We fly inspection patrols over pipelines and forest, and we want to build our own aircraft for it instead of leasing. It's an unmanned fixed-wing observation plane with a camera turret that takes off and lands vertically, because our crews work from clearings and farm tracks. Our own workshop will build and repair it, about 60 a year. I'm aiming for 15,000 euros of parts and materials per aircraft, and no more than 30,000 euros of tooling for the whole design.

It has to stay up for two hours, plus about three minutes of hovering for take-off and landing, with a turret of up to 2 kg. The camera should turn all the way round and look from the horizon to straight down. Keep take-off mass under 40 kg so two people can lift it. Span can't exceed 4.1 m, or it won't fit our field shelters. For the van, no piece may be longer than 2.1 m or wider than 1.7 m, and it has to go together without tools. Batteries are changed in the field, also without tools.

Expect -15 to 45 °C, light rain, gusts that load it to 3 g, and touchdowns at 1 m/s with some sideways drift. Standing on its legs, whatever lifts it must turn at least 250 mm above the ground, because of the grass. Someone standing beside it has to be able to cut every motor without reaching through a moving blade. Our ground stations stay as they are: 900 MHz for telemetry and 2.4 GHz for video.

## Design

**What two hours and 40 kg allow**

I aim for 29 kg at take-off. My first sum of the pieces comes nearer 32 kg, so I size the loads at 33 kg, or 324 N, with the full 2 kg turret.

A pure multicopter fails first. Four 584 mm rotors need about 1.4 kW each at the shaft to hover 33 kg, so roughly 6.5 kW from the battery. Two hours of that is 13 kWh, or about 49 kg of cells at 264 Wh/kg. The aircraft must cruise on a wing.

I budget 900 W for cruise. Two hours take 1,800 Wh and three minutes of hover 325 Wh. Two packs of 44.4 V and 28 Ah hold 2,486 Wh, so the flight uses 85%.

**Lift and cruise kept apart**

Tilting rotors would save motors but add loaded pivots. A tail-sitter would stand tall in the wind with its camera pointing the wrong way. I use four fixed lift rotors and one pusher, all direct drive, so the rotors have no gearbox to maintain.

In hover each rotor carries 81 N and needs about 2.4 N·m at 5,500 rpm; the motor is rated 3 and peaks at 4.5. At 1.4 times the weight the need is 3.4 N·m. In cruise the pusher takes about 750 W at its shaft; at 5,000 rpm that is 1.4 N·m, against 2.5 rated. The lift axes lean 4 degrees inboard, so differences in thrust also steer in yaw.

**Booms placed by the rotor discs**

The booms stand 1,300 mm apart. That leaves 650 - 292 - 254 = 104 mm, seen from above, between a lift rotor and the 508 mm pusher. At 1,000 mm apart the discs would cut into each other.

The motors hang under the booms. Thrust then presses each mount against its tube instead of pulling on the clamp screws. The price is ground clearance, which sets the leg height. An inverted-V tail joins the boom ends and handles pitch and yaw with two surfaces.

**A wing that unplugs**

The span is 3.7 m, with a 300 mm chord inboard and about 1.03 m² of area. At 22 m/s and 33 kg the lift coefficient is 1.06. Stall is then near 19 m/s, a thin margin, so a heavy aircraft should fly faster. That speed and its power must be worked out before release; the packs allow 1,080 W at most.

Each outer panel has a 25 x 1.5 mm spar that slides about 255 mm into a 30 x 2.3 mm centre spar, both in 7075-T6. At 3 g the panel lifts 286 N at 536 mm from the joint, or 153 N·m. Over a section modulus of 614 mm³ that gives 249 MPa. At the lock hole about half the moment remains, but the hole's edge triples the stress, to about 380 MPa. The centre spar sees 398 N·m / 1,289 mm³ = 309 MPa beside the pod, without relief from the wing's own weight. The alloy yields near 500 MPa.

Spring index plungers lock the panels and the tail, and keyed connectors mate as the parts slide home. The joint's 0.4 mm of play lets the wing tip move about 2 mm up or down.

**Shells without a mould shop**

Laminated carbon shells would be lighter. There are more than thirty different sculpted shells, though, and a mould for each would consume the tooling money. At 60 a year I sinter them in PA12, which needs no tooling and lets bosses, hinge lugs and cable ways grow in one piece. The large, gently curved pieces are vacuum formed over simple tools: polycarbonate for the wing skins, ABS for the pod sides and hatch.

Plywood ribs and frames in sheet metal are laser-cut. Hardpoints and clamps are milled from plate. Foam poured between the ribs supports the 0.9 mm skins. The extra mass is what I pay for the low tooling cost.

**Moving surfaces**

With full dynamic pressure at 30 m/s acting at mid-chord, an aileron needs 0.7 N·m and a ruddervator 0.3. Their servos give 1.7 and 0.9 N·m continuously at the hinge.

Each surface turns on one long spring-steel rod that pulls out for repair. The first hinge lug locates the surface and the others leave 3 mm of play. A nylon aileron shrinks about 1.8 mm more than the aluminium spar over 575 mm when it cools by 35 °C.

**Packs, power and stopping**

Two 4.7 kg packs are easier to handle than one of 9.4 kg. Each is set down on a guide and slides aft into its socket. A stop with two thumb screws holds both, and two more thumb screws hold the hatch. The packs put the centre of mass at an estimated 97 mm behind the leading edge, near the rotors' midpoint at 80. A full 2 kg turret moves it forward by about 27 mm, to 70.

The packs' outputs close only while a loop through both sockets and three stop buttons is whole. One button is on the left of the nose, about 280 mm from the nearest blade's sweep, for people who approach from the front. A separate arming plug, worked only with a button pressed, isolates the motors and leaves the avionics alive.

From the side, though, the front rotors turn between a person and the nose button. Each wing tip therefore has a stop button on top, about 880 mm from the nearest blade's sweep. Its pair of wires takes two poles in the root, boom and wing connectors and a cable way through the outer foam. Before this design is released for building or flight, this longer loop must be tested against opening in flight, which would cut the motors.

**Landing on grass**

A bent bow of 8 mm 7075 plate carries two feet 652 mm apart. With the whole weight on it, the bend root sees 162 N x 262 mm / 597 mm³ = 71 MPa. The nose leg touches first in a level descent, so it is a bought oleo strut. Rising from 90 to 700 N over 40 mm, it absorbs 15.8 J; the whole aircraft at 1 m/s has 16.5 J, and the bow takes its share.

Drift adds about 350 N sideways, or 70 N·m where the strut enters the belly. A 10 mm cross web and a 6 mm spine brace its socket.

**Camera, aerials and wiring**

Hollow gimbal motors drive pan and tilt directly, and a slip ring allows endless pan. Tilt runs from 90 degrees down to 30 up. The turret plate stands on four rubber dampers; 2 kg at 3 g puts 15 N on each.

The 900 MHz aerials stand behind the wing and the 2.4 GHz whip hangs under the belly. All cables run inside the airframe and the turret. Servo leads have a slack loop, so a servo comes out on its cover and is unplugged outside.

**Building and servicing**

1. The metal frames and rails are screwed into a cage, which goes into the rear belly; the shells close round it.
2. The wing is built on its spars and bolted to the pod with four M6.
3. The booms are clamped under the wing, then the panels and tail plug in.
4. The turret, avionics and packs follow, then the rotors, and the arming plug goes in last.

**Check against the brief**

- Two hours plus hover: to be tested. The energy suffices at 900 W, but cold cells and extra mass reduce the reserve. Capacity at -15 °C must be measured, and the packs warmed before flight if it falls below 2,125 Wh.
- 2 kg turret: to be tested on the plate and dampers. The turret fitted now weighs 0.6 kg.
- Camera view: travel met. The nose leg, whip and main legs obstruct part of the view aft. This stays open: I must work out the blind angles, then move the whip and legs or ask you about them.
- Mass under 40 kg: met on the estimate, about 33 kg with the full turret.
- Span: met, 3.7 m against 4.1.
- Van and assembly: met. The largest piece is 1.86 m long (limit 2.1) and about 1.5 m wide (limit 1.7) with its rotors parked, and the joints need no tools. The rotors have no brake, so they must be tied along the booms for the drive.
- Battery change without tools: met, with four thumb screws.
- -15 to 45 °C and light rain: to be tested. The main hatch has a foam gasket, and a lip turns water away from the rear one.
- 3 g: the wing's main spars pass by calculation; booms, tail, hardpoints and bonds are to be tested.
- 1 m/s touchdown with drift: to be tested. Full nose-strut travel still leaves about 130 mm under the camera, before the bow bends.
- 250 mm under the lift rotors: met, about 290 mm at the rear pair as drawn, and about 270 once the bow sags some 8 mm under the weight. The pusher reaches within about 90 mm, or 75 with that sag, so it must be parked level near the ground.
- Cutting all motors: met, from the nose and from either wing tip. The loop is still to be tested against opening in flight.
- Radio bands: the aerials match. The radio's own bands and protocol aren't specified yet; both must suit your ground stations.
- Cost: not costed. Formed skins, sintered shells, stock tubes and bought drives serve it, but the parts must be priced against 15,000 euros and the tooling against 30,000 before release.

design.py (build123d, millimetres) builds the pieces and their assembly, and ends with product, the parts list, where each made piece names the folder of its shop programs. Part 1 of 5:

FILE: design.py
"""Twin-boom VTOL observation aircraft: four lift rotors, a pusher, ailerons, ruddervators and a camera turret."""

import math
from collections import namedtuple
from functools import cache

from build123d import *


# Stations: x along the span, y aft and z up from the wing's leading edge, square to the booms.
PITCH, HEIGHT = 4, 485  # nose-up attitude on its legs; leading edge over the floor
BOND = 0.15  # glue line
SEAM = 0.3  # gap between shells that come apart
WAVE = 0.5  # a wave washer, pressed flat

# Wing
Foil = namedtuple("Foil", "thickness camber edge")
INCIDENCE, SKIN, THIN_WALL = 4, 0.9, 1.1
WING_FOIL = Foil(0.13, 0.04, SKIN + BOND / 2)
ROOT_CHORD, END_CHORD, SWEEP = 300, 250, 35
JOINT_X, PANEL_END, BELLY_SKIN_X = 705, 1700, 75
PANEL_X = JOINT_X + 0.5
TIP_ROWS = [  # x, leading edge, rise, cant, chord, thickness
    (1700.2, 35, 0, 0, 250, 0.13), (1736, 48, 5, 14, 236, 0.125), (1772, 76, 18, 26, 206, 0.115),
    (1805, 118, 36, 34, 162, 0.1), (1832, 166, 54, 40, 112, 0.09), (1850, 218, 70, 45, 54, 0.09)]
TIP_PLUG, TIP_WALL = 20, 1.3
MAIN_SPAR, REAR_SPAR = (100, 10.5), (188, 9.5)  # behind the leading edge and over the chord
CENTRE_SPAR, CENTRE_REAR_SPAR = (30, 2.3), (14, 1.8)  # diameter and wall
PANEL_SPAR, PANEL_REAR_SPAR = (25, 1.5), (10, 1)
PANEL_SPAR_X, PANEL_REAR_SPAR_X = (450, 1490), (645, 1676)
SPAR_END, JOINER_PLAY = JOINT_X - 1, 0.25
RIB = 3
CENTRE_RIB_X, END_RIB_X = (77, 571), 702
PANEL_RIB_X = (708.5, 1068.5, 1151.5, 1672)
NOSE_LAP, NOSE_SPLIT_X = 10, 1190  # depth of the nose strips, and where a panel's two meet
CABLE_WAY = (148, 11, 52, 20)  # y, z, length and height of the window in each rib
TIP_STOP, TIP_STOP_SEAT = (1717, CABLE_WAY[0] - 6, 29), (25, 6)  # a wing tip's stop button: the middle of its seat, and the seat's diameter and depth
HARDPOINT, HARDPOINT_Y, HARDPOINT_THREAD, FOOT, FOOT_Z = 10, (50, 225), 13, 16, -22
POD_HARDPOINT, POD_BOLT_X, POD_BOLT_SEATS = 15, 55, (8, -7)
LOCK_X, LOCK_COLLAR, LOCK_THREAD, LOCK_PIN, LOCK_STROKE = 580, 14, (8, 8), 5, 10  # index plunger M8
LEAD_IN = 0.5  # chamfer on tubes and rods that slide in
SKIN_END, COVE_Y, AILERON_X = 214, 202, (1105, 1697)

# Booms and lift drives
BOOM_X, BOOM_Z, BOOM, BOOM_Y = 650, -48, (40, 1.5), (-523, 860)
MOTOR_Y = (-485, 645)
ROTOR_ANGLES = (18, 15, 14, 13)  # blades off the boom, as parked
CANT = 4  # the lift axes lean inboard, so that their thrust steers in yaw
CLAMP, CLAMP_WIDTH, CLAMP_SCREW_X, CLAMP_EAR, CLAMP_STRAP, CLAMP_GAP = 10, 62, 26, 10, 3.5, 0.5
CLAMP_Y, SEAT_HEIGHT, SADDLE_HEIGHT = 25, 24, FOOT_Z - BOOM_Z
MOTOR_PLATE, MOTOR_PLATE_D, LEAD_HOLE_X = 4, 86, 32
MOTOR_D, MOTOR_HEIGHT, MOTOR_BOSS, MOTOR_PCD = 80, 32, 4, 40  # base: four M4 on a 40 circle
HUB_D, HUB, HUB_PILOT, HUB_PCD, HUB_PLATE = 36, 10, 10, 23, 2  # hub: 10 pilot, four M3 on a 23 circle
LIFT_ROTOR, PUSHER = (584, 230), (508, 330)  # diameter and pitch
BLADE_ROWS = [(0.05, 0.085, 0.3), (0.14, 0.11, 0.17), (0.3, 0.175, 0.1), (0.5, 0.17, 0.08), (0.7, 0.135, 0.07), (0.88, 0.09, 0.07), (1, 0.035, 0.1)]  # radius, chord, thickness
CONTROLLER, CONTROLLER_Y, CONTROLLER_Z, CONTROLLER_HOLES = (32, 66, 13), 66, 22, ((12, 22), (-12, -22))
CRADLE, CRADLE_FOOT = 14, 13.5
BOOM_ENTRY_Y, BOOM_EXIT_Y, BOOM_HOLE = (134, 162), 127, 18
BOOM_PLUG_Y, BOOM_PLUG_Z = sum(BOOM_ENTRY_Y) / 2, -16.5
FAIRING_WALL = 1.5
FAIRING_ROWS = [  # y, half width, bottom, top, fullness
    (-64, 9, -9, 3, 2), (-58, 28, -20, 15, 2.2), (-36, 49, -30, 26, 3), (0, 59, -33, 27, 3.2),
    (40, 55, -33, 27, 3.2), (110, 36, -27, 25, 2.6), (175, 23.5, -24, 23, 2)]
HUMP_ROWS = [(6, 36, 3, 37, 5), (60, 29, 3, 38, 5), (100, 22, 3, 38, 5), (140, 14, 3, 32, 3.5), (166, 5, 12, 25.5, 2)]
FAIRING_SCREWS = [(x * s, y) for x, y in ((48, -8), (26, 112)) for s in (1, -1)]
PYLON_ROWS = [(4, 29, -25, 66, 2.5), (18, 37, -31, 72, 2.8), (50, 40, -33, 75, 3.2), (225, 40, -33, 75, 3.2), (266, 35, -29, 62, 2.9), (294, 27, -24, 50, 2.5)]
PYLON_SCREWS = [(x, y) for y in (90, 190) for x in (28, -28)]
COVER_SEAT = 4  # plastic under the heads of the fairings' screws

# Tail
TAIL_FOIL = Foil(0.11, 0, 0.6)
TAIL_Y, TAIL_CHORD, TAIL_SLOPE, TAIL_PANEL, TAIL_WALL = 935, 140, 26.5, 595, 1.1
TAIL_LENGTH = BOOM_X / math.cos(math.radians(TAIL_SLOPE))
APEX_Z = BOOM_Z + BOOM_X * math.tan(math.radians(TAIL_SLOPE))
TAIL_SPAR, TAIL_SPAR_Y, TAIL_SPAR_X, TAIL_LEAD_Y = (10, 0.85), 30, (12, 711), (62, 86.5)
TAIL_RIB_X, TAIL_COVE_Y, RUDDERVATOR_X = (20, 140, 250, 335, 460, 590), 92.5, (45, 592)
APEX_ROD, APEX_LEG, APEX_RADIUS = 8, 60, 16
APEX_STUB, APEX_STUB_DIP, APEX_BORE, AERIAL = (17, 62), 25, 7, 36
SOCKET_D, SOCKET_WAIST, SOCKET_SPIGOT, SOCKET_LENGTH, SOCKET_LOCK_Y = 44, 38, 40, 44, 35
TAIL_STUB, TAIL_STUB_Y = (25, 1.5), (840, 978)
SOCKET_DEPTH, SOCKET_THROAT, SOCKET_SPOT = 75, 23, (14, 0.8)
TAIL_ROOT_D, TAIL_ROOT_END = 34, 185

# Connectors: the socket's case, the plug's case and nose, and their flanges
Connector = namedtuple("Connector", "socket plug nose socket_flange plug_flange play")
WING_CONNECTOR = Connector((16, 10, 13), (16, 10, 11), (11, 5.5, 7), (22, 14, 1.2), (22, 14, 1.2), 0.5)
BOOM_CONNECTOR = Connector((41.8, 50, 22), (24, 50, 8), (28, 38, 11), None, (36, 58, 2), 0.8)
PLUG_GAP, FUNNEL = 0.8, 1.2
TAIL_CONNECTOR, TAIL_PLUG_NOSE, TAIL_PLUG_FLANGE = 9, (12, 6), (24.4, 1.2)
PANEL_THREAD, COUPLING_THREAD, PANEL_SOCKET, PANEL_NUT = 25, (20, 12), 22, (30, 4)
SERVO_PLUG, SERVO_PLUG_THREAD, SERVO_PLUG_Y = (6, 8), (5, 4), 14

# Control runs, each in the frame of its wing or tail panel
Servo = namedtuple("Servo", "length thickness height output ear screw holes")
Run = namedtuple("Run", "servo x y z arm hinge horn rod lugs cover_x cover_y cover_z travel")
AILERON = Run(Servo(40, 20, 38, 10, 8, 2.9, (-5, 5)), 1120, 138, 8, 26, (225, 7.2), 36, 3, (1112, 1400, 1687), (1070.1, 1149.9), (116, 180), -7.8, 20)
RUDDERVATOR = Run(Servo(30, 12, 30, 8, 5, 2.2, (0,)), 300, 52, -1, 19, (98, 0), 28, 2, (54, 195, 340, 463, 582), (257, 327), (36.5, 83), -8.2, 25)
COVER, COVER_RIM, LUG, LUG_PLAY, KNUCKLE, HORN = 1.5, 9, 6, 3, 4.5, 8
AILERON_ROD_X = (END_RIB_X + 2, PANEL_END)  # pulls out at the root; the centre wing's end rib keeps it in
RUDDERVATOR_ROD_X = (RUDDERVATOR_X[0], round(TAIL_LENGTH) + 16)  # pulls out through the tail root, where a set screw holds it
ARM_OUT, ARM, LINK_BALL, LINK_LENGTH, LINK_ROD_START = 4, 3, 6, 17, 9

# Pod
POD_WALL, LAP, FLANGE = 2, 12, 8
GASKET, GASKET_SEAT = (6, 3), 2  # foam tape and the gap that it is squeezed into
POD_ROWS = [  # y, half width, bottom, top, fullness
    (-825, 13, -157, -131, 2), (-810, 27, -171, -112, 2), (-772, 49, -193, -76, 2.2), (-705, 71, -216, -38, 2.6),
    (-600, 84, -235, -12, 3), (-450, 90, -243, 6, 3.4), (-300, 92, -243, 16, 3.6), (-110, 94, -236, 20, 3.8),
    (50, 94, -228, 14, 3.8), (225, 94, -221, -8, 3.8), (310, 92, -213, -24, 3.8), (450, 80, -185, -28, 3.4), (530, 60, -158, -42, 2.6)]
NOSE_TIP, NOSE_SEAM, FRONT_SEAM, REAR_SEAM, POD_END = POD_ROWS[0][0], -705, -121, 310, POD_ROWS[-1][0]
NOSE_Z, HATCH_Z, REAR_HATCH_END = -144, -65, 518
BELLY_Z = -200  # seam between the belly and the sides
WING_LIP_Y, WING_BAY = 22, (64, 284)  # the bay ends under the wing, so that rain off the trailing edge falls on the pod's back
RAIN_LIP = 3  # flush with the rear hatch, it turns that rain aside ahead of the seam
NOSE_SCREWS = [(x, z) for z in (-88, -172) for x in (44, -44)]
LATCH_Y, SWITCH_Y, SWITCH_Z = (-688, -136), -82, 20
HOOK_Y, STOP_BUTTON_AT, STOP_BUTTON = (-560, -200), (-620, -120), (16, 18)
LATCH_SCREW, STOP_SCREW = (8, 4), (22, 10)  # captive thumb screws M4: length and height of the head
REAR_HATCH_SCREWS, REAR_HATCH_SEAT = [(62, 375), (-62, 375)], -52
SCOOP_ROWS = [(420, 42, -70, 13, 3), (470, 43, -70, 14, 3), (498, 41, -70, 8, 2.8), (516, 35, -70, -22, 2.4)]
FILTER, FILTER_CORNER, FILTER_Y, FILTER_TOP = (56, 50, 12), 12, 473, -25
OUTLET, OUTLET_X, OUTLET_Y = (48, 6), (-46, -35, -24, 0, 24, 35, 46), 474
POST_X, POST_Y, POST_Z, POST = 54, 425, -27, (12, 60)
WHIP_Y, WHIP_Z, WHIP = -360, -246, (11, 176)
RANGEFINDER, RANGEFINDER_Y, RANGEFINDER_Z = (36, 20, 16), -270, -238
FRAME, FRAME_Y = 3, (20, 250)
RAIL, RAIL_THREAD, RAIL_LENGTH, KEEL_X, KEEL_TOP = 15, 13, FRAME_Y[1] - FRAME_Y[0] - FRAME, 40, -193
RAIL_ENDS = [(s * x, z - RAIL / 2) for x, z in ((POD_BOLT_X, FOOT_Z), (KEEL_X, KEEL_TOP)) for s in (1, -1)]
BAY_WEB_Y, WEB, LANE_X, LANE_Z, LANE, BUSH = -402, 2.5, 22, -208, 18, 20
TRAY, TRAY_Y, TRAY_SCREW_Y = 4, (-395, 165), (132, 156)
# The packs' place brings the centre of mass to a third of the root chord, amid the rotors and ahead of the main feet.
PACK, PACK_X, PACK_END, PACK_SOCKET, PACK_SOCKET_Z = (72, 250, 138), 36.5, 120, (44, 45, 22), -110
PACK_Z = KEEL_TOP + TRAY
CONTACT, CONTACT_X, PACK_PLUG, PACK_NOSE, PACK_PLAY, PACK_HANDLE = (7, 43), 5, 22, (22, 12), 1.2, (52, 26, 10)
GUIDE_NECK, GUIDE_HEAD, GUIDE_Y = (12, 3.3), (20, 3), (TRAY_Y[0] + 5, PACK_END - PACK[1] + 2, PACK_END - 5)
GUIDE_PEG, GUIDE_PEG_Y = 6, (-360, 100)
SOCKET_BACK, SOCKET_SCREW_X, POST_SCREW_Z = PACK_END + PACK_PLUG - 12 + PACK_SOCKET[1], 17, 15
PACK_STOP, PACK_STOP_Y = (110, 46, 9), PACK_END - PACK[1] - SEAM
STOP_SCREWS = [(x, PACK_STOP_Y - 19) for x in (PACK_X, -PACK_X)]
DAMPER = (10, 10)
DECK, DECK_Z, DECK_SIZE, DECK_Y = 3, -140, (124, 266), -545
DECK_MOUNTS = [(x, DECK_Y + y) for y in (-122, 122) for x in (52, -52)]
BOARD, BOARD_AT, BOARD_POST = (62, 204, 1.6), (28, -550), 10
BOARD_PLUGS = {"system pack": (-13, -94), "power module": (13, -94), "left wing": (-15, 60), "right wing": (15, 60), "autopilot": (0, 76),
               "cruise controller": (-14, 92), "radio": (0, 92), "turret": (14, 92)}
BOARD_HOLES = [(x, y) for y in (-97.5, 45, 97.5) for x in (26.5, -26.5)]
AUTOPILOT, AUTOPILOT_AT, AUTOPILOT_HOLES = (44, 84, 24), (-28, -472), ((15, 34), (-15, -34))
SYSTEM_PACK, SYSTEM_PACK_AT, RECEIVER, RECEIVER_AT = (42, 135, 42), (-33, -586), (48, 16), (0, -733, -106)
AIRSPEED, AIRSPEED_AT = (24, 18, 10), (0, -664)
RADIO, RADIO_AT, RADIO_HOLES = (96, 36, 18), (0, 194, KEEL_TOP), ((KEEL_X, 0), (-KEEL_X, 0))  # the keel rails take its heat
MODULE, MODULE_AT, MODULE_HOLES, UNIT_EAR = (66, 36, 18), (0, 278, -196), ((27, 0), (-27, 0)), 6
ROOT_X, ROOT_Y, ROOT_Z, ROOT_WEB, ROOT_PLUG = 22, 341, -84, 3, (28, 24)  # the wing's two connectors
POWER_TRAY, POWER_TRAY_AT = (112, 112, 4), (0, 384, -160)
POWER_TRAY_HOLES = [(x, y) for y in (-48, 48) for x in (49, -49)]
BUS_BAR, BUS_BAR_X, BUS_PITCH, FUSE_PITCH = (15, 108, 6), (-32, 30), 15, 30
FUSE_BLOCK, FUSE_BLOCK_HOLE_Y, FUSE_Y = (15, 27, 6), (-9, 0, 9), (-30, 0, 30)  # cruise, right boom and left boom
CRUISE_CONTROLLER_AT, ARMING_AT, ARMING_PLUG = (0, 478, -146), (85, 430, -112), (28, 43)
THRUST_Z, FIREWALL, FIREWALL_SCREW, FIREWALL_VENT = -100, 3, 36, (31, 12)

# Legs
BOW, BOW_Y, BOW_TOP, BOW_WIDTHS, BOW_FLAT, BOW_RADIUS, BOW_BENDS, BOW_TOE = 8, 194, -226, (56, 32), 64, 65, (38, 37), 34
BOW_EARS = (52, 76)  # half length and width of its middle
BOW_SCREWS = [(x, y) for y in (-26, 26) for x in (KEEL_X, -KEEL_X)]
SPACER = (12, 6.6, KEEL_TOP - RAIL - BOW_TOP)
SHOE_R, SHOE_TOE, SHOE_SHANK = 13, 12, 30
SHOE_HEEL = 46  # keeps it off its tail while the packs are out
NOSE_LEG, NOSE_LEG_Y, NOSE_LEG_TOP, NOSE_FOOT_R = (16, 200), -200, -199, 11
NOSE_PISTON, NOSE_STROKE, NOSE_GUIDE = 12, 40, 60
NOSE_WEB, SPINE, SPINE_WEB = 10, 6, 3  # they hold the nose leg's socket in a landing with drift

# Camera turret
TURRET_AT, BALL_R, BALL_WALL, BALL_HALF, BALL_LID, FACET, CHEEK_X, YOKE_TOP = (0, -540, -266), 54, 2, 36, 4, 44, 37.5, 67
Gimbal = namedtuple("Gimbal", "d height bore pcd")
PAN_MOTOR, TILT_MOTOR, TILT_MOTOR_X = Gimbal(46, 24, 12.6, 30), Gimbal(35, 20, 5, 19), 42
TURRET_PLATE, TURRET_MOUNTS = 2, [(x, y) for y in (-52, 52) for x in (54, -54)]
TURRET_PLATE_Z = YOKE_TOP + PAN_MOTOR.height
DAY_CAMERA, THERMAL_CAMERA = (30, 54, 12, 30), (21, 42, -16.5, 22)  # size, length, height over the axis, window
CAMERA_SCREW_Y, LID_SCREWS, CHEEK_SCREWS = (-4, -22), ((0, 37), (33, -17), (-33, -17)), ((24, 59.5), (-24, 59.5))
TILT_BEARING = (10, 19, 5)  # 6800
LENS_Y, PEG, PEG_FLOAT, MOTOR_PILOT = -40, (4.6, 1.5), 0.5, 0.2
YOKE_BROW = 38  # the yoke's front ends so far over the tilt axis, clear of the day camera's view
TILT_RANGE, TILT_STOP, TILT_STOP_R, TILT_STOP_PLAY = (-30, 90), (5, 4), 26, 1  # a peg in a groove stops the ball just past its range

# Cables: diameters, bend radius in diameters, and the heights at which they run
MAIN_CABLE, FEEDER, PHASE, BRANCH, HARNESS, SIGNAL, SENSOR_LEAD, THIN_LEAD, CORE, CABLE_BEND = 7.5, 6, 3.5, 5, 4, 3, 2.5, 2, 1.3, 3.5
WING_HARNESS, PACK_LEAD = 5.5, 3.5
HOSE = 3
OVER_DECK = -90

SUB, CUT = Mode.SUBTRACT, Mode.INTERSECT
X, Y, Z = Vector(1, 0, 0), Vector(0, 1, 0), Vector(0, 0, 1)
AIRFRAME = Pos(0, 0, HEIGHT) * Rot(-PITCH, 0, 0)
WING_SET = Rot(-INCIDENCE, 0, 0)


def sin(degrees):
    return math.sin(math.radians(degrees))


def cos(degrees):
    return math.cos(math.radians(degrees))


def floor_z(y, over):
    """The height in the airframe of a point at station y that lies so far over the floor."""
    return (over - HEIGHT + y * sin(PITCH)) / cos(PITCH)


BOW_END_Z = floor_z(BOW_Y, SHOE_R)
BOW_TOE_ANGLE = sum(BOW_BENDS)
BOW_LEG = (BOW_TOP - BOW - BOW_END_Z - BOW_RADIUS * (1 - cos(BOW_TOE_ANGLE)) - BOW_TOE * sin(BOW_TOE_ANGLE) + BOW / 2 * cos(BOW_TOE_ANGLE)) / sin(BOW_BENDS[0])
NOSE_FOOT_Z = floor_z(NOSE_LEG_Y, NOSE_FOOT_R)
APEX_STUB_ROOT, APEX_STUB_WAY = Vector(0, 52, -10), Vector(0, -cos(APEX_STUB_DIP), -sin(APEX_STUB_DIP))
MAIN_SPAR_AT, REAR_SPAR_AT = ((WING_SET * Pos(0, *spar)).position for spar in (MAIN_SPAR, REAR_SPAR))


# ---------------------------------------------------------------- features that many pieces share

def block(x0, x1, y0, y1, z0, z1):
    return Solid.make_box(abs(x1 - x0), abs(y1 - y0), abs(z1 - z0), Plane((min(x0, x1), min(y0, y1), min(z0, z1))))


def pin(d, start, way, length):
    """A boss or a hole: d across, from start along way."""
    return Solid.make_cylinder(d / 2, length, Plane(start, z_dir=way))


def countersunk(d, head, start, way, length):
    """A clearance hole with a 90 degree countersink at start."""
    return pin(d, start, way, length).fuse(Solid.make_cone(head / 2, d / 2, (head - d) / 2, Plane(start, z_dir=way)))


def on_circle(pcd):
    return [(pcd / 2 * cos(a), pcd / 2 * sin(a)) for a in (45, 135, 225, 315)]


def across(x, y=0, z=0, cant=0):
    """A sketch plane across the span: its u runs aft, its v up."""
    return Plane((x, y, z), x_dir=Y, z_dir=(cos(cant), 0, sin(cant)))


def station(y):
    """A sketch plane across the pod: its u is x, its v is z; it looks forward."""
    return Plane.XZ.offset(-y)


def mirrored(piece):
    with BuildPart() as part:
        add(piece)
        mirror(about=Plane.YZ, mode=Mode.REPLACE)
    return part.part


def turned(*outline):
    """A piece of revolution about z, from (radius, z) corners."""
    with BuildPart() as part:
        with BuildSketch(Plane.XZ):
            Polygon(*outline, align=None)
        revolve(axis=Axis.Z)
    return part.part


def tube(size, start, way, length, lead_in=0):
    with BuildPart() as part:
        with BuildSketch(Plane(start, z_dir=way)):
            Circle(size[0] / 2)
            Circle(size[0] / 2 - size[1], mode=SUB)
        extrude(amount=length)
        if lead_in:
            chamfer(part.edges().filter_by(GeomType.CIRCLE).group_by(SortBy.RADIUS)[-1], lead_in)
    return part.part


def funnel(d, mouth, start, way, length):
    """A cone that leads from a mouth at start into a bore."""
    return Solid.make_cone(mouth / 2, d / 2, length, Plane(start, z_dir=way))


# ---------------------------------------------------------------- sculpted bodies

def row_at(rows, y):
    """Half width, bottom, top and fullness at y, on curves that pass through the rows and never overshoot them."""
    rates = [[(v - u) / (b[0] - a[0]) for u, v in zip(a[1:], b[1:])] for a, b in zip(rows, rows[1:])]
    slopes = [rates[0], *([2 * p * q / (p + q) if p * q > 0 else 0 for p, q in zip(a, b)] for a, b in zip(rates, rates[1:])), rates[-1]]
    k = min(max(sum(row[0] <= y for row in rows) - 1, 0), len(rows) - 2)
    h = rows[k + 1][0] - rows[k][0]
    t = (y - rows[k][0]) / h
    return [(1 + 2 * t) * (1 - t) ** 2 * a + t * (1 - t) ** 2 * h * p + t * t * (3 - 2 * t) * b + t * t * (t - 1) * h * q
            for a, b, p, q in zip(rows[k][1:], rows[k + 1][1:], slopes[k], slopes[k + 1])]


def inset_row(rows, y, inset):
    here, ahead = row_at(rows, y), row_at(rows, y + 0.1)
    return [v + way * inset * math.hypot(1, (w - v) / 0.1) for v, w, way in zip(here, ahead, (-1, 1, -1, 0))]


def oval(y, half, bottom, top, fullness):
    points = []
    for k in range(32):
        u, v = sin(k * 11.25), -cos(k * 11.25)
        r = (abs(u) ** fullness + abs(v) ** fullness) ** (-1 / fullness)
        points.append(Vector(half * r * u, y, (bottom + top) / 2 + (top - bottom) / 2 * r * v))
    return Wire([Edge.make_spline(points, periodic=True, parameters=list(range(33)))])


def body(rows, y0=None, y1=None, inset=0, step=14):
    """A smooth solid through the rows from y0 to y1, inset from their skin."""
    y0, y1 = rows[0][0] if y0 is None else y0, rows[-1][0] if y1 is None else y1
    fine = [y0 + (y1 - y0) * k / 200 for k in range(201)]
    run = [0]
    for a, b in zip(fine, fine[1:]):
        run.append(run[-1] + math.hypot(b - a, row_at(rows, b)[0] - row_at(rows, a)[0]))
    count = max(3, round(run[-1] / step))
    stations = [fine[min(range(201), key=lambda i: abs(run[i] - run[-1] * k / count))] for k in range(count + 1)]
    return Solid.make_loft([oval(y, *inset_row(rows, y, inset)) for y in stations])


@cache
def hull(y0, y1, inset=0):
    return body(POD_ROWS, y0, y1, inset, step=40 if y1 - y0 > 500 else 14)


def lap(y, length):
    """The spigot by which one pod shell enters the next; it tapers toward its end."""
    return Solid.make_loft([oval(y + run, *inset_row(POD_ROWS, y, POD_WALL + gap)) for run, gap in ((0, SEAM), (length, 0.8))])


def on_top(solid, x, y):
    """A place on a body's back, square to its skin."""
    at, normal = max(solid.find_intersection_points(Axis((x + 0.01, y, 0), Z)), key=lambda hit: hit[0].Z)
    return Plane((x, y, at.Z), x_dir=X, z_dir=(0, normal.Y, normal.Z)).location


def clipped(features, room):
    """Bosses and webs, cut off where they would leave the room."""
    return [solid for feature in features for solid in (feature & room).solids()]


def foil(chord, side, start=0, end=1, inset=0, shape=WING_FOIL):
    """Points on the upper (side 1) or lower (-1) face of a NACA four-digit section, between two shares of the chord."""
    def point(root):
        f = root * root
        half = 5 * shape.thickness * chord * (0.2969 * root - 0.126 * f - 0.3516 * f ** 2 + 0.2843 * f ** 3 - 0.1036 * f ** 4) + shape.edge * f
        return Vector(f * chord, shape.camber * chord * (1 - ((f - 0.4) / (0.4 if f < 0.4 else 0.6)) ** 2) + side * half)
    points = []
    for k in range(17):
        root = math.sqrt(start) + (math.sqrt(end) - math.sqrt(start)) * k / 16
        way = (point(root + 1e-5) - point(root)).normalized() if root else Vector(0, side)
        points.append(point(root) + Vector(way.Y, -way.X) * inset * side)
    return points


def band(plane, first, second):
    """The closed outline between two runs of points."""
    a, b = ([plane.from_local_coords(p) for p in run] for run in (first, second))
    edges = [Edge.make_spline(run, parameters=list(range(len(run)))) for run in (a, b)]
    return Wire(edges + [Edge.make_line(a[k], b[k]) for k in (0, -1) if (a[k] - b[k]).length > 1e-6])


def wing_at(x):
    """Leading edge and chord."""
    share = max(x - JOINT_X, 0) / (PANEL_END - JOINT_X) if x > JOINT_X - 30 else 0
    return SWEEP * share, ROOT_CHORD + (END_CHORD - ROOT_CHORD) * share


def section(x, y0=None, y1=None, inset=0, shape=WING_FOIL, at=None):
    """The wing's or the tail's section at x, from y0 to y1."""
    edge, chord = wing_at(x) if shape == WING_FOIL else (0, TAIL_CHORD)
    shares = 0 if y0 is None else (y0 - edge) / chord, 1 if y1 is None else (y1 - edge) / chord
    return band(across(x if at is None else at, edge), *(foil(chord, side, *shares, inset, shape) for side in (1, -1)))


def panel(x0, x1, y0=None, y1=None, inset=0, shape=WING_FOIL):
    return Solid.make_loft([section(x, y0, y1, inset, shape) for x in (x0, x1)])


def skin(x0, x1, side, y1=None):
    outlines = []
    for x in (x0, x1):
        edge, chord = wing_at(x)
        faces = [foil(chord, side, 0, (y1 - edge) / chord if y1 else 1, inset) for inset in (0, SKIN)]
        outlines.append(band(across(x, edge), *([Vector(run[0].X, side * BOND / 2), *run[1:]] for run in faces)))
    return Solid.make_loft(outlines)


def over_wing(gap, lip=0):
    """All that lies above the wing's lower face, in the airframe; a lip may reach so far over its nose."""
    plane, lower = across(-120), foil(ROOT_CHORD, -1, inset=-gap)
    upper = foil(ROOT_CHORD, 1, 0, lip / ROOT_CHORD, -gap) if lip else lower[:1]
    corners = [plane.from_local_coords(p) for p in (lower[-1], (lower[-1].X, 150), (upper[-1].X, 150), upper[-1])]
    edges = [Edge.make_spline([plane.from_local_coords(p) for p in run], parameters=list(range(len(run)))) for run in (lower, upper) if len(run) > 1]
    return WING_SET * Solid.extrude(Face(Wire(edges + [Edge.make_line(a, b) for a, b in zip(corners, corners[1:])])), X * 240)


# ---------------------------------------------------------------- wing

BOOM_HARDPOINT_X = (BOOM_X - CLAMP_SCREW_X, BOOM_X + CLAMP_SCREW_X)
# x, y, width, length and corner radius of the openings in the lower skins
CENTRE_SKIN_OPENINGS = [*((x, y + 1.2, HARDPOINT + 2, FOOT + 4, 2) for x in BOOM_HARDPOINT_X for y in HARDPOINT_Y),
                        (LOCK_X, MAIN_SPAR_AT.Y + 1.2, LOCK_COLLAR + 2, FOOT + 4, 2),
                        (BOOM_X, BOOM_PLUG_Y + 0.8, BOOM_CONNECTOR.socket[0] + 2 * SEAM, BOOM_CONNECTOR.socket[1] + 2, 2)]
PANEL_SKIN_OPENINGS = [(sum(AILERON.cover_x) / 2, sum(AILERON.cover_y) / 2, AILERON.cover_x[1] - AILERON.cover_x[0] + 2 * BOND,
                        AILERON.cover_y[1] - AILERON.cover_y[0] + 2 * BOND, 4)]
BOLT_HOLE = 13
BOLT_CAPS = [on_top(WING_SET * panel(-JOINT_X, JOINT_X), x, y) for x in (POD_BOLT_X, -POD_BOLT_X) for y in HARDPOINT_Y]
BOLT_HOLES = [Plane(WING_SET.inverse() * cap).offset(1) for cap in BOLT_CAPS]


def lower_skin(x0, x1, y1, openings):
    with BuildPart() as part:
        add(skin(x0, x1, -1, y1))
        with BuildSketch():
            for x, y, width, length, radius in openings:
                with Locations((x, y)):
                    RectangleRounded(width, length, radius)
        extrude(amount=-20, mode=SUB)
    return part.part


@cache
def make_centre_upper_skin():
    with BuildPart() as part:
        add(skin(-JOINT_X, JOINT_X, 1))
        add([pin(BOLT_HOLE, at.origin, -at.z_dir, 4) for at in BOLT_HOLES], mode=SUB)
    return part.part


@cache
def make_right_centre_lower_skin():
    return lower_skin(BELLY_SKIN_X, JOINT_X, None, CENTRE_SKIN_OPENINGS)


@cache
def make_right_panel_upper_skin():
    with BuildPart() as part:
        add(skin(PANEL_X, PANEL_END, 1, SKIN_END))
    return part.part


@cache
def make_right_panel_lower_skin():
    return lower_skin(PANEL_X, PANEL_END, SKIN_END, PANEL_SKIN_OPENINGS)


def rib(x, end, main, rear, plug=False):
    """A plywood rib that is threaded on the spars and bonded in a jig"""
    edge, chord = wing_at(x + RIB / 2)
    with BuildPart() as part:
        extrude(Face(section(x + RIB / 2, edge + NOSE_LAP + BOND, end, SKIN + BOND, at=-RIB / 2)), RIB, dir=X)
        with BuildSketch(Plane.YZ):
            for spar, d in ((MAIN_SPAR, main), (REAR_SPAR, rear)):
                if d:
                    with Locations(spar):
                        Circle(d / 2 + BOND)
            with Locations((CABLE_WAY[0], CABLE_WAY[1] - 1)):
                if plug:
                    Rectangle(*(size + 2 * BOND for size in WING_CONNECTOR.socket[:2]))
                else:
                    SlotOverall(CABLE_WAY[2], chord * 0.065)
            with Locations(((edge + MAIN_SPAR[0]) / 2 + 2, 8)):
                SlotOverall((MAIN_SPAR[0] - edge) * 0.4, chord * 0.055)
        extrude(amount=RIB, both=True, mode=SUB)
    return part.part


@cache
def make_centre_rib():
    return rib(0, 275, CENTRE_SPAR[0], CENTRE_REAR_SPAR[0])


@cache
def make_end_rib():
    return rib(0, 275, CENTRE_SPAR[0], CENTRE_REAR_SPAR[0], plug=True)


@cache
def make_panel_rib(number):
    x = PANEL_RIB_X[number - 1]
    return rib(x, COVE_Y - 1, PANEL_SPAR[0] if x < PANEL_SPAR_X[1] else 0, PANEL_REAR_SPAR[0], plug=number == 1)


def nose_strip(x0, x1):
    """A hollow D that both skins lap at the leading edge"""
    with BuildPart() as part:
        for wall, mode in ((0, Mode.ADD), (1, SUB)):
            add(Solid.make_loft([section(x, None, wing_at(x)[0] + NOSE_LAP - 1.5 * wall, SKIN + BOND + wall) for x in (x0, x1)]), mode=mode)
    return part.part


CENTRE_STRIP = 2 * SPAR_END / 3


@cache
def make_centre_nose_strip():
    return nose_strip((BOND - CENTRE_STRIP) / 2, (CENTRE_STRIP - BOND) / 2)


@cache
def make_right_inner_nose_strip():
    return nose_strip(PANEL_X + SEAM, NOSE_SPLIT_X - BOND)


@cache
def make_right_outer_nose_strip():
    return nose_strip(NOSE_SPLIT_X, PANEL_END - TIP_PLUG - SEAM)


def core(ribs, end, main, rear, cable_way=0):
    """Foam that is poured between two ribs and carries both skins; a waxed bar, pulled out after, leaves the cable way"""
    x0, x1 = ribs[0] + RIB / 2 + BOND, ribs[1] - RIB / 2 - BOND
    with BuildPart() as part:
        add(Solid.make_loft([section(x, wing_at(x)[0] + NOSE_LAP + BOND, end, SKIN + BOND) for x in (x0, x1)]))
        add([pin(main + 2 * BOND, (x0, *MAIN_SPAR), X, min(x1, PANEL_SPAR_X[1] + BOND) - x0), pin(rear + 2 * BOND, (x0, *REAR_SPAR), X, x1 - x0)], mode=SUB)
        if cable_way:
            with BuildSketch(Plane.YZ.offset(x0)):
                with Locations((CABLE_WAY[0], CABLE_WAY[1] - 1)):
                    SlotOverall(cable_way, 14)
            extrude(amount=x1 - x0, mode=SUB)
    return part.part


@cache
def make_centre_core():
    half = (CENTRE_RIB_X[1] - CENTRE_RIB_X[0]) / 2
    return core((-half, half), 275, CENTRE_SPAR[0], CENTRE_REAR_SPAR[0], CABLE_WAY[2])


@cache
def make_right_inner_core():
    return core(PANEL_RIB_X[:2], COVE_Y - 1, PANEL_SPAR[0], PANEL_REAR_SPAR[0], 20)


@cache
def make_right_outer_core():
    return core(PANEL_RIB_X[2:], COVE_Y - 1, PANEL_SPAR[0], PANEL_REAR_SPAR[0], 20)


HARDPOINT_ENDS, COLLAR_ENDS, HARDPOINT_WINDOW = (34, 241), (74, 126), (148, 0.5, 52, 19)


def hardpoint(ends, feet, holes, notches=(), thickness=HARDPOINT):
    """An aluminium rib, bonded on the spars, whose feet stand through the lower skin"""
    with BuildPart() as part:
        with BuildSketch(Plane.YZ.offset(-thickness / 2)) as outline:
            add(Plane.YZ.to_local_coords(WING_SET * Face(section(0, *ends, SKIN + BOND))))
            for y in feet:
                with Locations((y, FOOT_Z)):
                    Rectangle(FOOT, 16, align=(Align.CENTER, Align.MIN))
            fillet([v for v in outline.vertices() if any(abs(abs(v.X - y) - FOOT / 2) < 0.01 for y in feet) and FOOT_Z + 1 < v.Y < -5], 2.2)
            for y, z in notches:
                with Locations((y, z)):
                    RectangleRounded(FOOT, 40, 2.2, align=(Align.CENTER, Align.MIN), mode=SUB)
            for at, size in ((MAIN_SPAR_AT, CENTRE_SPAR), (REAR_SPAR_AT, CENTRE_REAR_SPAR)):
                with Locations((at.Y, at.Z)):
                    Circle(size[0] / 2 + BOND / 2, mode=SUB)
            if ends == HARDPOINT_ENDS:
                with Locations(HARDPOINT_WINDOW[:2]):
                    SlotOverall(*HARDPOINT_WINDOW[2:], rotation=-INCIDENCE, mode=SUB)
        extrude(amount=thickness)
        add([pin(holes[0], (0, y, FOOT_Z), Z, holes[1]) for y in feet], mode=SUB)
        if ends == HARDPOINT_ENDS:
            add(pin(3, REAR_SPAR_AT, Z, 20), mode=SUB)  # a dowel into the rear spar fixes its station
    return part.part


@cache
def make_pod_hardpoint():
    return hardpoint(HARDPOINT_ENDS, HARDPOINT_Y, (6.6, 40), zip(HARDPOINT_Y, POD_BOLT_SEATS), POD_HARDPOINT)  # wing to pod: four M6


@cache
def make_boom_hardpoint():
    return hardpoint(HARDPOINT_ENDS, HARDPOINT_Y, (4, HARDPOINT_THREAD))


@cache
def make_lock_collar():
    return hardpoint(COLLAR_ENDS, (MAIN_SPAR_AT.Y,), (LOCK_THREAD[0], 14), thickness=LOCK_COLLAR)


LOCK_HOLE, LOCK_PASSAGE = LOCK_PIN + 0.2, LOCK_PIN + 1  # in the tube that is locked, and in the one round it
HARDPOINT_DOWEL_X = [side * x for x in (POD_BOLT_X, *BOOM_HARDPOINT_X) for side in (1, -1)]


@cache
def make_centre_spar():
    """The outer panels' spars slide into its ends"""
    with BuildPart() as part:
        add(tube(CENTRE_SPAR, (-SPAR_END, 0, 0), X, 2 * SPAR_END, LEAD_IN))
        add([pin(LOCK_PASSAGE, (x, 0, 0), -Z, CENTRE_SPAR[0]) for x in (LOCK_X, -LOCK_X)], mode=SUB)
    return part.part


@cache
def make_centre_rear_spar():
    with BuildPart() as part:
        add(tube(CENTRE_REAR_SPAR, (-SPAR_END, 0, 0), X, 2 * SPAR_END, LEAD_IN))
        add([pin(3.2, (x, 0, 0), Z, CENTRE_REAR_SPAR[0]) for x in HARDPOINT_DOWEL_X], mode=SUB)
    return part.part


@cache
def make_panel_spar():
    with BuildPart() as part:
        add(tube(PANEL_SPAR, (0, 0, 0), Y, PANEL_SPAR_X[1] - PANEL_SPAR_X[0], LEAD_IN))
        add(pin(LOCK_HOLE, (0, LOCK_X - PANEL_SPAR_X[0], 0), -Z, PANEL_SPAR[0]), mode=SUB)
    return part.part


@cache
def make_panel_rear_spar():
    return tube(PANEL_REAR_SPAR, (0, 0, 0), Y, PANEL_REAR_SPAR_X[1] - PANEL_REAR_SPAR_X[0], LEAD_IN)


@cache
def make_right_wing_tip():
    def outline(row, *part_of_chord):
        x, edge, rise, cant, chord, thickness = row
        shape = Foil(thickness, WING_FOIL.camber, WING_FOIL.edge if not cant else 0.7)
        return band(across(x, edge, rise, cant), *(foil(chord, side, *part_of_chord, shape=shape) for side in (1, -1)))
    root = TIP_ROWS[0][0]
    with BuildPart() as part:
        add(Solid.make_loft([outline(row) for row in TIP_ROWS]))
        add(Solid.make_loft([outline(row, 0.03, 0.85, TIP_WALL) for row in [(root + 2, *TIP_ROWS[0][1:]), *TIP_ROWS[1:5]]]), mode=SUB)
        extrude(Face(section(root, None, COVE_Y - 1, SKIN + BOND)), TIP_PLUG, dir=-X)  # plug that is bonded between the skins
        extrude(Face(section(root + 3, 52, COVE_Y - 3, SKIN + BOND + TIP_WALL)), TIP_PLUG + 4, dir=-X, mode=SUB)
        add(pin(TIP_STOP_SEAT[0], TIP_STOP, -Z, TIP_STOP_SEAT[1]))  # flat seat of the stop button
        add(pin(STOP_BUTTON[0], TIP_STOP, -Z, TIP_STOP_SEAT[1] + 1), mode=SUB)
    return part.part


@cache
def make_right_trailing_edge():
    x0, x1, step = PANEL_X, AILERON_X[0] - 1, SKIN_END + SEAM
    with BuildPart() as part:
        add(panel(x0, x1, step))
        add(panel(x0, x1, COVE_Y, step + 1, SKIN + BOND))  # tongue between the skins
        for a, b in ((x0 + 2, (x0 + x1) / 2 - 1), ((x0 + x1) / 2 + 1, x1 - 2)):
            add(panel(a, b, step + 2, 280, THIN_WALL), mode=SUB)
            add(panel(a, b, COVE_Y - 1, step + 4, SKIN + BOND + THIN_WALL), mode=SUB)
        add([pin(AILERON.rod + 1, (x0, *AILERON.hinge), X, x1 - x0), pin(10, (x0, *AILERON.hinge), X, 3)], mode=SUB)  # way of the hinge rod, and room for pliers
    return part.part


def hinge_lugs(run, y0, radius):
    """Each bore has a funnel at both ends"""
    lugs, bore = [], run.rod + SEAM
    for x in run.lugs:
        lug = block(x - LUG / 2, x + LUG / 2, y0, run.hinge[0], run.hinge[1] - radius, run.hinge[1] + radius).fuse(pin(2 * radius, (x - LUG / 2, *run.hinge), X, LUG))
        mouths = [funnel(bore, bore + 1.6, (x - side * LUG / 2, *run.hinge), X * side, 1) for side in (1, -1)]
        lugs.append(lug.cut(pin(bore, (x - LUG, *run.hinge), X, 2 * LUG), *mouths))
    return lugs


@cache
def make_right_aileron_cove():
    """The channel that closes the wing ahead of the aileron and carries its hinge"""
    x0, x1 = AILERON_X[0] - 0.5, PANEL_END - SEAM
    with BuildPart() as part:
        add(panel(x0, x1, COVE_Y, SKIN_END, SKIN + BOND))
        add(panel(x0 + 2, x1 - 2, COVE_Y - 1, SKIN_END - 2, SKIN + BOND + THIN_WALL), mode=SUB)
        add(hinge_lugs(AILERON, SKIN_END - 1, 4.5))
    return part.part


def horn_pin(run):
    return run.hinge[0], run.hinge[1] - run.horn


def flap(run, span, noses, hollow_to, shape):
    """A hollow control surface with a round nose, knuckles beside the hinge lugs and a horn underneath."""
    (y, z), (x0, x1) = run.hinge, span
    horn_x = run.x + ARM_OUT + ARM
    taper = horn_x + 2

    def nose(a, b, inset=0):
        ra, rb = (noses[0] + (noses[1] - noses[0]) * max(x - taper, 0) / (x1 - taper) - inset for x in (a, b))
        return pin(2 * ra, (a, y, z), X, b - a) if ra == rb else Solid.make_cone(ra, rb, b - a, across(a, y, z))
    reach = LUG / 2 + LUG_PLAY + KNUCKLE
    solid = sorted([(x - reach, x + reach) for x in run.lugs] + [(horn_x - HORN - 2, taper)])
    with BuildPart() as part:
        add(panel(x0, x1, y, None, 0, shape))
        add([nose(x0, taper), nose(taper, x1)])
        for (_, a), (b, _) in zip(solid, solid[1:]):
            if b - a > 10:
                add([nose(a, b, THIN_WALL), panel(a, b, y + 1.5, hollow_to, 1, shape)], mode=SUB)
                add([funnel(run.rod + SEAM, run.rod + 4, (x, y, z), way, 2) for x, way in ((a, -X), (b, X))], mode=SUB)  # lead the hinge rod in
        with BuildSketch(Plane.YZ.offset(horn_x)):
            Polygon((y + 1, z), (y - 4.5, z - run.horn), (y + 4.5, z - run.horn - 2), (y + 22, z - 2), align=None)
            with Locations(horn_pin(run)):
                Circle(5)
        extrude(amount=-HORN)
        add(pin(4, (horn_x, *horn_pin(run)), -X, HORN), mode=SUB)
        for x in run.lugs:
            play = SEAM if x == run.lugs[0] else LUG_PLAY  # the first lug locates it; the others leave room for heat, cold and sintering's scatter
            add(block(x - LUG / 2 - play, x + LUG / 2 + play, y - 20, y + run.rod + 2.5, z - 20, z + 20), mode=SUB)
        add(pin(run.rod + SEAM, (x0, y, z), X, x1 - x0), mode=SUB)
        add(pin(4, (x0, y + 11, z * 0.9), X, x1 - x0), mode=SUB)  # lets the powder out
    return part.part


@cache
def make_right_aileron():
    return flap(AILERON, AILERON_X, (9.2, 8), 268, WING_FOIL)


def hinge_rod(run, span):
    with BuildPart() as part:
        add(pin(run.rod, (0, 0, 0), Z, span[1] - span[0]))
        chamfer(part.edges().filter_by(GeomType.CIRCLE), LEAD_IN)
    return part.part


@cache
def make_aileron_hinge_rod():
    return hinge_rod(AILERON, AILERON_ROD_X)


def cover_screws(run):
    (x0, x1), (y0, y1) = run.cover_x, run.cover_y
    return [(x, y) for x in (x0 + COVER_RIM / 2, x1 - COVER_RIM / 2) for y in (y0 + 7, y1 - 7)]


def ear_holes(servo):
    """Along the servo, from its output."""
    return -servo.output - servo.ear / 2, servo.length - servo.output + servo.ear / 2


def servo_bay(run, top):
    """What is cut from a wing or tail for the servo and the inserts of its cover."""
    (x0, x1), (y0, y1) = run.cover_x, run.cover_y
    return [block(x0 + COVER_RIM, x1 - COVER_RIM, y0 + 1.5, y1 - 1.5, run.cover_z - 1, top),
            *(pin(4, (x, y, run.cover_z), Z, 6.5) for x, y in cover_screws(run))]


def servo_plate(run, z, thickness):
    with BuildPart() as part:
        with BuildSketch(Plane.XY.offset(z)):
            with Locations((sum(run.cover_x) / 2, sum(run.cover_y) / 2)):
                RectangleRounded(run.cover_x[1] - run.cover_x[0], run.cover_y[1] - run.cover_y[0], 4)
        extrude(amount=thickness)
    return part.part


@cache
def make_servo_frame():
    """Bonded between two ribs"""
    half = (AILERON.cover_x[1] - AILERON.cover_x[0]) / 2
    run = AILERON._replace(cover_x=(-half, half))
    with BuildPart() as part:
        add(servo_plate(run, run.cover_z, 9))
        add(servo_bay(run, 10), mode=SUB)
    return part.part


def servo_cover(run):
    """Carries the servo by its ears; the arm stands through the slot."""
    servo, ears = run.servo, run.x - 9
    with BuildPart() as part:
        add(servo_plate(run, run.cover_z, -COVER))
        for y in ear_holes(servo):
            add(block(ears - 9, ears, run.y + y - servo.ear / 2 + SEAM, run.y + y + servo.ear / 2 - SEAM, run.cover_z, run.z + servo.holes[-1] + 4))
            add([pin(0.8 * servo.screw, (ears, run.y + y, run.z + z), -X, 9) for z in servo.holes], mode=SUB)
        add(block(run.x + ARM_OUT - 1.5, run.x + ARM_OUT + ARM + 1.5, run.y - 13 - run.z / 2, run.y + 13 + run.z / 2, run.cover_z - 5, run.cover_z), mode=SUB)
        add([pin(3.4, (x, y, run.cover_z), -Z, COVER) for x, y in cover_screws(run)], mode=SUB)
    return part.part


@cache
def make_right_aileron_servo_cover():
    return servo_cover(AILERON)


# ---------------------------------------------------------------- tail

@cache
def make_right_tail_panel():
    run, shape = RUDDERVATOR, TAIL_FOIL
    with BuildPart() as part:
        add(panel(-10, TAIL_PANEL, shape=shape))
        add(block(RUDDERVATOR_X[0] - 0.5, TAIL_PANEL + 1, TAIL_COVE_Y, TAIL_CHORD + 1, -10, 10), mode=SUB)
        for a, b in zip(TAIL_RIB_X, TAIL_RIB_X[1:]):
            if not a < run.x < b:
                add(panel(a + 1, b - 1, 4, TAIL_COVE_Y - 1.5, TAIL_WALL, shape), mode=SUB)
        add(servo_plate(run, run.cover_z, 4))
        add(servo_bay(run, run.z + run.servo.thickness / 2 + 0.2), mode=SUB)
        add(hinge_lugs(run, TAIL_COVE_Y - 1, 3))
        add(pin(TAIL_SPAR[0] + 2 * BOND, (-10, TAIL_SPAR_Y, 0), X, TAIL_LENGTH), mode=SUB)
        add(pin(APEX_ROD + 1, (-10, TAIL_SPAR_Y, -1.8), X, 21), mode=SUB)  # room for the joiner's bend
        add([pin(d, (-10, y, 0), X, TAIL_PANEL + 11 if d > 4 else TAIL_RIB_X[-2] + 12) for d, y in zip((7, 4), TAIL_LEAD_Y)], mode=SUB)  # cable ways
        add(Rot(0, -TAIL_SLOPE, 0) * block(-4, 4, 46, 63, -14, -2), mode=SUB)
        split(bisect_by=Plane((BOND / 2, 0, 0), z_dir=(cos(TAIL_SLOPE), 0, sin(TAIL_SLOPE))))
    return part.part


@cache
def make_right_ruddervator():
    return flap(RUDDERVATOR, RUDDERVATOR_X, (4.6, 4.6), 126, TAIL_FOIL)


@cache
def make_ruddervator_hinge_rod():
    return hinge_rod(RUDDERVATOR, RUDDERVATOR_ROD_X)


@cache
def make_right_tail_servo_cover():
    return servo_cover(RUDDERVATOR)


@cache
def make_right_tail_root():
    front, r, start = BOOM_Y[1] + SOCKET_LENGTH - TAIL_Y, TAIL_ROOT_D / 2, TAIL_PANEL + BOND
    stub_end, hinge_y = TAIL_STUB_Y[1] - TAIL_Y, RUDDERVATOR.hinge[0]
    with BuildPart() as part:
        add(panel(start, TAIL_LENGTH, shape=TAIL_FOIL))
        with BuildSketch(Plane.XY.shift_origin((TAIL_LENGTH, 0, 0))):
            with BuildLine():
                Polyline((r, 90), (r, front), (0, front), (0, TAIL_ROOT_END), (2.5, TAIL_ROOT_END))
                TangentArc((r, 90), (2.5, TAIL_ROOT_END), tangent=(0, 1))
            make_face()
        revolve(axis=Axis((TAIL_LENGTH, 0, 0), Y))
        add(pin(TAIL_STUB[0] + 2 * BOND, (TAIL_LENGTH, front, 0), Y, stub_end - front), mode=SUB)
        add(pin(TAIL_STUB[0] - 2, (TAIL_LENGTH, stub_end, 0), Y, 48), mode=SUB)
        add(panel(start + 3, TAIL_LENGTH - r - 2, 39, 122, TAIL_WALL, TAIL_FOIL), mode=SUB)
        add(pin(TAIL_SPAR[0] + 2 * BOND, (start, TAIL_SPAR_Y, 0), X, TAIL_SPAR_X[1] - start), mode=SUB)
        add(pin(9, (start, TAIL_LEAD_Y[0], 0), X, TAIL_LENGTH - start), mode=SUB)  # cable way
        add([pin(RUDDERVATOR.rod + SEAM, (start, hinge_y, 0), X, TAIL_LENGTH), pin(8, (TAIL_LENGTH + r - 6, hinge_y, 0), X, 7)], mode=SUB)  # hinge rod
        add([pin(3.3, (TAIL_LENGTH, hinge_y, 0), -Z, r), pin(4, (TAIL_LENGTH, hinge_y, -11), -Z, r)], mode=SUB)
    return part.part


@cache
def make_tail_spar():
    return tube(TAIL_SPAR, (0, 0, 0), Y, TAIL_SPAR_X[1] - TAIL_SPAR_X[0])


@cache
def make_apex_joiner():
    """Bonded into both tail spars"""
    with BuildPart() as part:
        with BuildLine(Plane.XZ) as path:
            FilletPolyline((-APEX_LEG * cos(TAIL_SLOPE), -APEX_LEG * sin(TAIL_SLOPE)), (0, 0), (APEX_LEG * cos(TAIL_SLOPE), -APEX_LEG * sin(TAIL_SLOPE)),
                           radius=APEX_RADIUS)
        with BuildSketch(Plane(path.line @ 0, z_dir=path.line % 0)):
            Circle(APEX_ROD / 2)
        sweep()
    return part.part


@cache
def make_apex_stub():
    """The radome of the control link's receiver, under the apex."""
    (d, length), root, way = APEX_STUB, APEX_STUB_ROOT, APEX_STUB_WAY
    with BuildPart() as part:
        add(pin(d, root - way * 30, way, length + 30))
        fillet(part.edges().filter_by(GeomType.CIRCLE).sort_by(Axis.Y)[0], d / 2 - 2)
        add(pin(APEX_BORE, root - way * 31, way, length + 26), mode=SUB)
        for s in (1, -1):
            add([Rot(0, s * TAIL_SLOPE, 0) * solid for solid in (panel(-40, 40, inset=-BOND, shape=TAIL_FOIL), block(-40, 40, 0, TAIL_CHORD, -2, 40))],
                mode=SUB)
    return part.part

TAIL_SOCKET_OUTLINE = [(BOOM[0] / 2 - BOOM[1] - 0.6, -SOCKET_SPIGOT), (BOOM[0] / 2 - BOOM[1] - BOND, 0.5 - SOCKET_SPIGOT), (BOOM[0] / 2 - BOOM[1] - BOND, 0),
                       (SOCKET_D / 2, 0), (SOCKET_D / 2, 9), (SOCKET_WAIST / 2, 9), (SOCKET_WAIST / 2, 26), (SOCKET_D / 2, 26),
                       (SOCKET_D / 2, SOCKET_LENGTH - 1), (SOCKET_D / 2 - 1, SOCKET_LENGTH)]
TAIL_SOCKET_BORE = TAIL_STUB[0] + JOINER_PLAY


@cache
def make_tail_socket():
    """The cable socket stops on the shoulder at the bottom of its bore."""
    r, floor = TAIL_SOCKET_BORE / 2, SOCKET_LENGTH - SOCKET_DEPTH
    with BuildPart() as part:
        add(turned(*TAIL_SOCKET_OUTLINE, (r + 1, SOCKET_LENGTH), (r, SOCKET_LENGTH - 1), (r, floor), (SOCKET_THROAT / 2, floor), (SOCKET_THROAT / 2, -SOCKET_SPIGOT)))
        add([pin(LOCK_THREAD[0], (0, 0, SOCKET_LOCK_Y), -Y, SOCKET_D), pin(SOCKET_SPOT[0], (0, SOCKET_SPOT[1] - SOCKET_D / 2, SOCKET_LOCK_Y), -Y, 2)], mode=SUB)
    return part.part


@cache
def make_tail_stub():
    with BuildPart() as part:
        add(tube(TAIL_STUB, (0, 0, 0), Y, TAIL_STUB_Y[1] - TAIL_STUB_Y[0], LEAD_IN))
        add(pin(LOCK_HOLE, (0, BOOM_Y[1] + SOCKET_LOCK_Y - TAIL_STUB_Y[0], 0), Z, TAIL_STUB[0]), mode=SUB)
    return part.part


# ---------------------------------------------------------------- booms

# y, direction and diameter of the holes in a boom: dowels and cable ways; the right boom's motors take the front dowel holes, the left's the rear
BOOM_HOLES = [(HARDPOINT_Y[0], Z, 3.2), *((y - side * CLAMP_Y, Vector(side * sin(CANT), 0, -cos(CANT)), 3.2) for y in MOTOR_Y for side in (1, -1)),
              *((y, Z, BOOM_HOLE) for y in (*BOOM_ENTRY_Y, *(y + BOOM_EXIT_Y for y in MOTOR_Y)))]


@cache
def make_boom():
    with BuildPart() as part:
        add(tube(BOOM, (0, BOOM_Y[0], 0), Y, BOOM_Y[1] - BOOM_Y[0]))
        add([pin(d, (0, y, 0), way, BOOM[0]) for y, way, d in BOOM_HOLES], mode=SUB)
    return part.part


def clamp_half(height, hole):
    """One half of a split clamp on the boom, with a dowel hole if it has a flat back"""
    with BuildPart() as part:
        with BuildSketch(station(CLAMP / 2)) as outline:
            Rectangle(CLAMP_WIDTH, height or CLAMP_EAR, align=(Align.CENTER, Align.MIN))
            if height:
                chamfer(outline.vertices().group_by(Axis.Y)[-1], 1)
            else:
                Circle(BOOM[0] / 2 + CLAMP_STRAP - 1)
                fillet([v for v in outline.vertices() if abs(v.Y - CLAMP_EAR) < 0.01 and abs(v.X) < CLAMP_SCREW_X], 3.2)
            Circle(BOOM[0] / 2, mode=SUB)
            split(bisect_by=Plane.ZX.offset(CLAMP_GAP))
        extrude(amount=CLAMP)
        add([pin(hole, (x, 0, 0), Z, 40) for x in (CLAMP_SCREW_X, -CLAMP_SCREW_X)], mode=SUB)
        if height:
            add(pin(3, (0, 0, 0), Z, height), mode=SUB)
    return part.part


@cache
def make_clamp_cap():
    return clamp_half(0, 4.5)


@cache
def make_motor_seat():
    return clamp_half(SEAT_HEIGHT, 4)


@cache
def make_boom_saddle():
    return clamp_half(SADDLE_HEIGHT, 4.5)


SEAT_SCREWS = [(x, y) for y in (-CLAMP_Y, CLAMP_Y) for x in (CLAMP_SCREW_X, -CLAMP_SCREW_X)]


@cache
def make_motor_plate():
    with BuildPart() as part:
        with BuildSketch():
            Circle(MOTOR_PLATE_D / 2)
            with Locations((0, 0), (LEAD_HOLE_X, 0), (-LEAD_HOLE_X, 0), (0, LEAD_HOLE_X), (0, -LEAD_HOLE_X)):
                Circle(6.5, mode=SUB)
            with Locations(*on_circle(MOTOR_PCD)):
                Circle(4.5 / 2, mode=SUB)
        extrude(amount=MOTOR_PLATE)
        add([countersunk(4.5, 9, (x, y, 0), Z, MOTOR_PLATE) for x, y in SEAT_SCREWS], mode=SUB)
    return part.part


@cache
def make_hub_plate():
    with BuildPart() as part:
        with BuildSketch():
            Circle(HUB_D / 2 - 1)
            Circle(HUB_PILOT / 2 + 0.2, mode=SUB)
            with Locations(*on_circle(HUB_PCD)):
                Circle(3.4 / 2, mode=SUB)
        extrude(amount=-HUB_PLATE)
    return part.part


@cache
def make_controller_cradle():
    """Two are bonded on the boom with heat-conducting epoxy and lead a controller's heat into it"""
    with BuildPart() as part:
        with BuildSketch(station(CRADLE / 2)):
            with Locations((0, CRADLE_FOOT)):
                Rectangle(CONTROLLER[0], CONTROLLER_Z - CRADLE_FOOT, align=(Align.CENTER, Align.MIN))
            Circle(BOOM[0] / 2 + BOND, mode=SUB)
        extrude(amount=CRADLE)
        add([pin(3, (x, 0, CONTROLLER_Z), -Z, CONTROLLER_Z) for x, _ in CONTROLLER_HOLES], mode=SUB)
    return part.part


@cache
def make_plug_seat():
    """Bonded on the boom, it carries the boom's plug by its flange"""
    plug, flange = BOOM_CONNECTOR.plug, BOOM_CONNECTOR.plug_flange
    with BuildPart() as part:
        with BuildSketch(Plane.XY.offset(BOOM_PLUG_Z - BOOM_Z - PLUG_GAP - flange[2] - BOND)):
            RectangleRounded(flange[0], flange[1] + 4, 3)
            Rectangle(plug[0] + 2 * BOND, plug[1] + 2 * BOND, mode=SUB)
        extrude(amount=-17)
        add(pin(BOOM[0] + 2 * BOND, (0, -40, 0), Y, 80), mode=SUB)
    return part.part


def half_of(whole, screws, side):
    """The upper or lower half of a fairing, parted at the boom's axis, with the holes of its screws."""
    with BuildPart() as part:
        add(whole)
        split(bisect_by=Plane.XY, keep=Keep.TOP if side > 0 else Keep.BOTTOM)
        for x, y in screws:
            if side > 0:
                add(pin(2.3, (x, y, 0), Z, 11), mode=SUB)
            else:
                add([pin(3.3, (x, y, 0), -Z, COVER_SEAT), pin(6.4, (x, y, -COVER_SEAT), -Z, 40)], mode=SUB)
    return part.part


@cache
def motor_fairing(rear):
    front, back = FAIRING_ROWS[0][0], FAIRING_ROWS[-1][0]
    grip = BOOM_Y[0] - MOTOR_Y[0]
    with BuildPart() as room:
        add(body(FAIRING_ROWS, front + 5, back - 12, FAIRING_WALL))
        add(body(HUMP_ROWS, HUMP_ROWS[0][0] + FAIRING_WALL, 150, FAIRING_WALL, step=30))
        add([pin(9, (x, y, -40), Z, 80) for x, y in FAIRING_SCREWS], mode=SUB)
        add([block(-60, 60, grip + 2, grip + 5, 0, 40), block(-60, 60, 48, 50, -40, 0)], mode=SUB)  # webs that grip the boom
        add(pin(MOTOR_PLATE_D + 4, (0, 0, -SEAT_HEIGHT - 0.5), -Z, 20), mode=SUB)
    with BuildPart() as part:
        add(body(FAIRING_ROWS))
        add(body(HUMP_ROWS, step=30))
        if rear:
            add(pin(BOOM[0] + 7, (0, front - 8, 0), Y, 26))
        add(room.part, mode=SUB)
        add(pin(BOOM[0] + 0.1, (0, front - 10 if rear else grip - 1, 0), Y, 300), mode=SUB)
        add(pin(MOTOR_PLATE_D + 0.6, (0, 0, -10), -Z, 34), mode=SUB)
        with BuildSketch(station(HUMP_ROWS[0][0] + 4)):  # air inlet
            with Locations((0, 31.5)):
                SlotOverall(44, 4.5)
        extrude(amount=6, mode=SUB)
        with BuildSketch(Plane.XY.offset(-15)):  # air outlets
            with Locations((-10, 80), (0, 80), (10, 80)):
                SlotOverall(36, 4, rotation=90)
        extrude(amount=-25, mode=SUB)
    return part.part


@cache
def make_front_fairing_top():
    return half_of(motor_fairing(False), FAIRING_SCREWS, 1)


@cache
def make_front_fairing_bottom():
    return half_of(motor_fairing(False), FAIRING_SCREWS, -1)


@cache
def make_rear_fairing_top():
    return half_of(motor_fairing(True), FAIRING_SCREWS, 1)


@cache
def make_rear_fairing_bottom():
    return half_of(motor_fairing(True), FAIRING_SCREWS, -1)


@cache
def pylon():
    with BuildPart() as room:
        add(body(PYLON_ROWS, PYLON_ROWS[0][0] + 2, PYLON_ROWS[-1][0] - 2, FAIRING_WALL, step=18))
        add([block(x - math.copysign(4.5, x), 2 * x, y - 4.5, y + 4.5, -40, 13) for x, y in PYLON_SCREWS], mode=SUB)
    with BuildPart() as part:
        add(body(PYLON_ROWS, step=18))
        add(room.part, mode=SUB)
        add(Pos(0, 0, -BOOM_Z) * over_wing(BOND), mode=SUB)
        add(pin(BOOM[0] + 2 * SEAM, (0, 0, 0), Y, 300), mode=SUB)
    return part.part
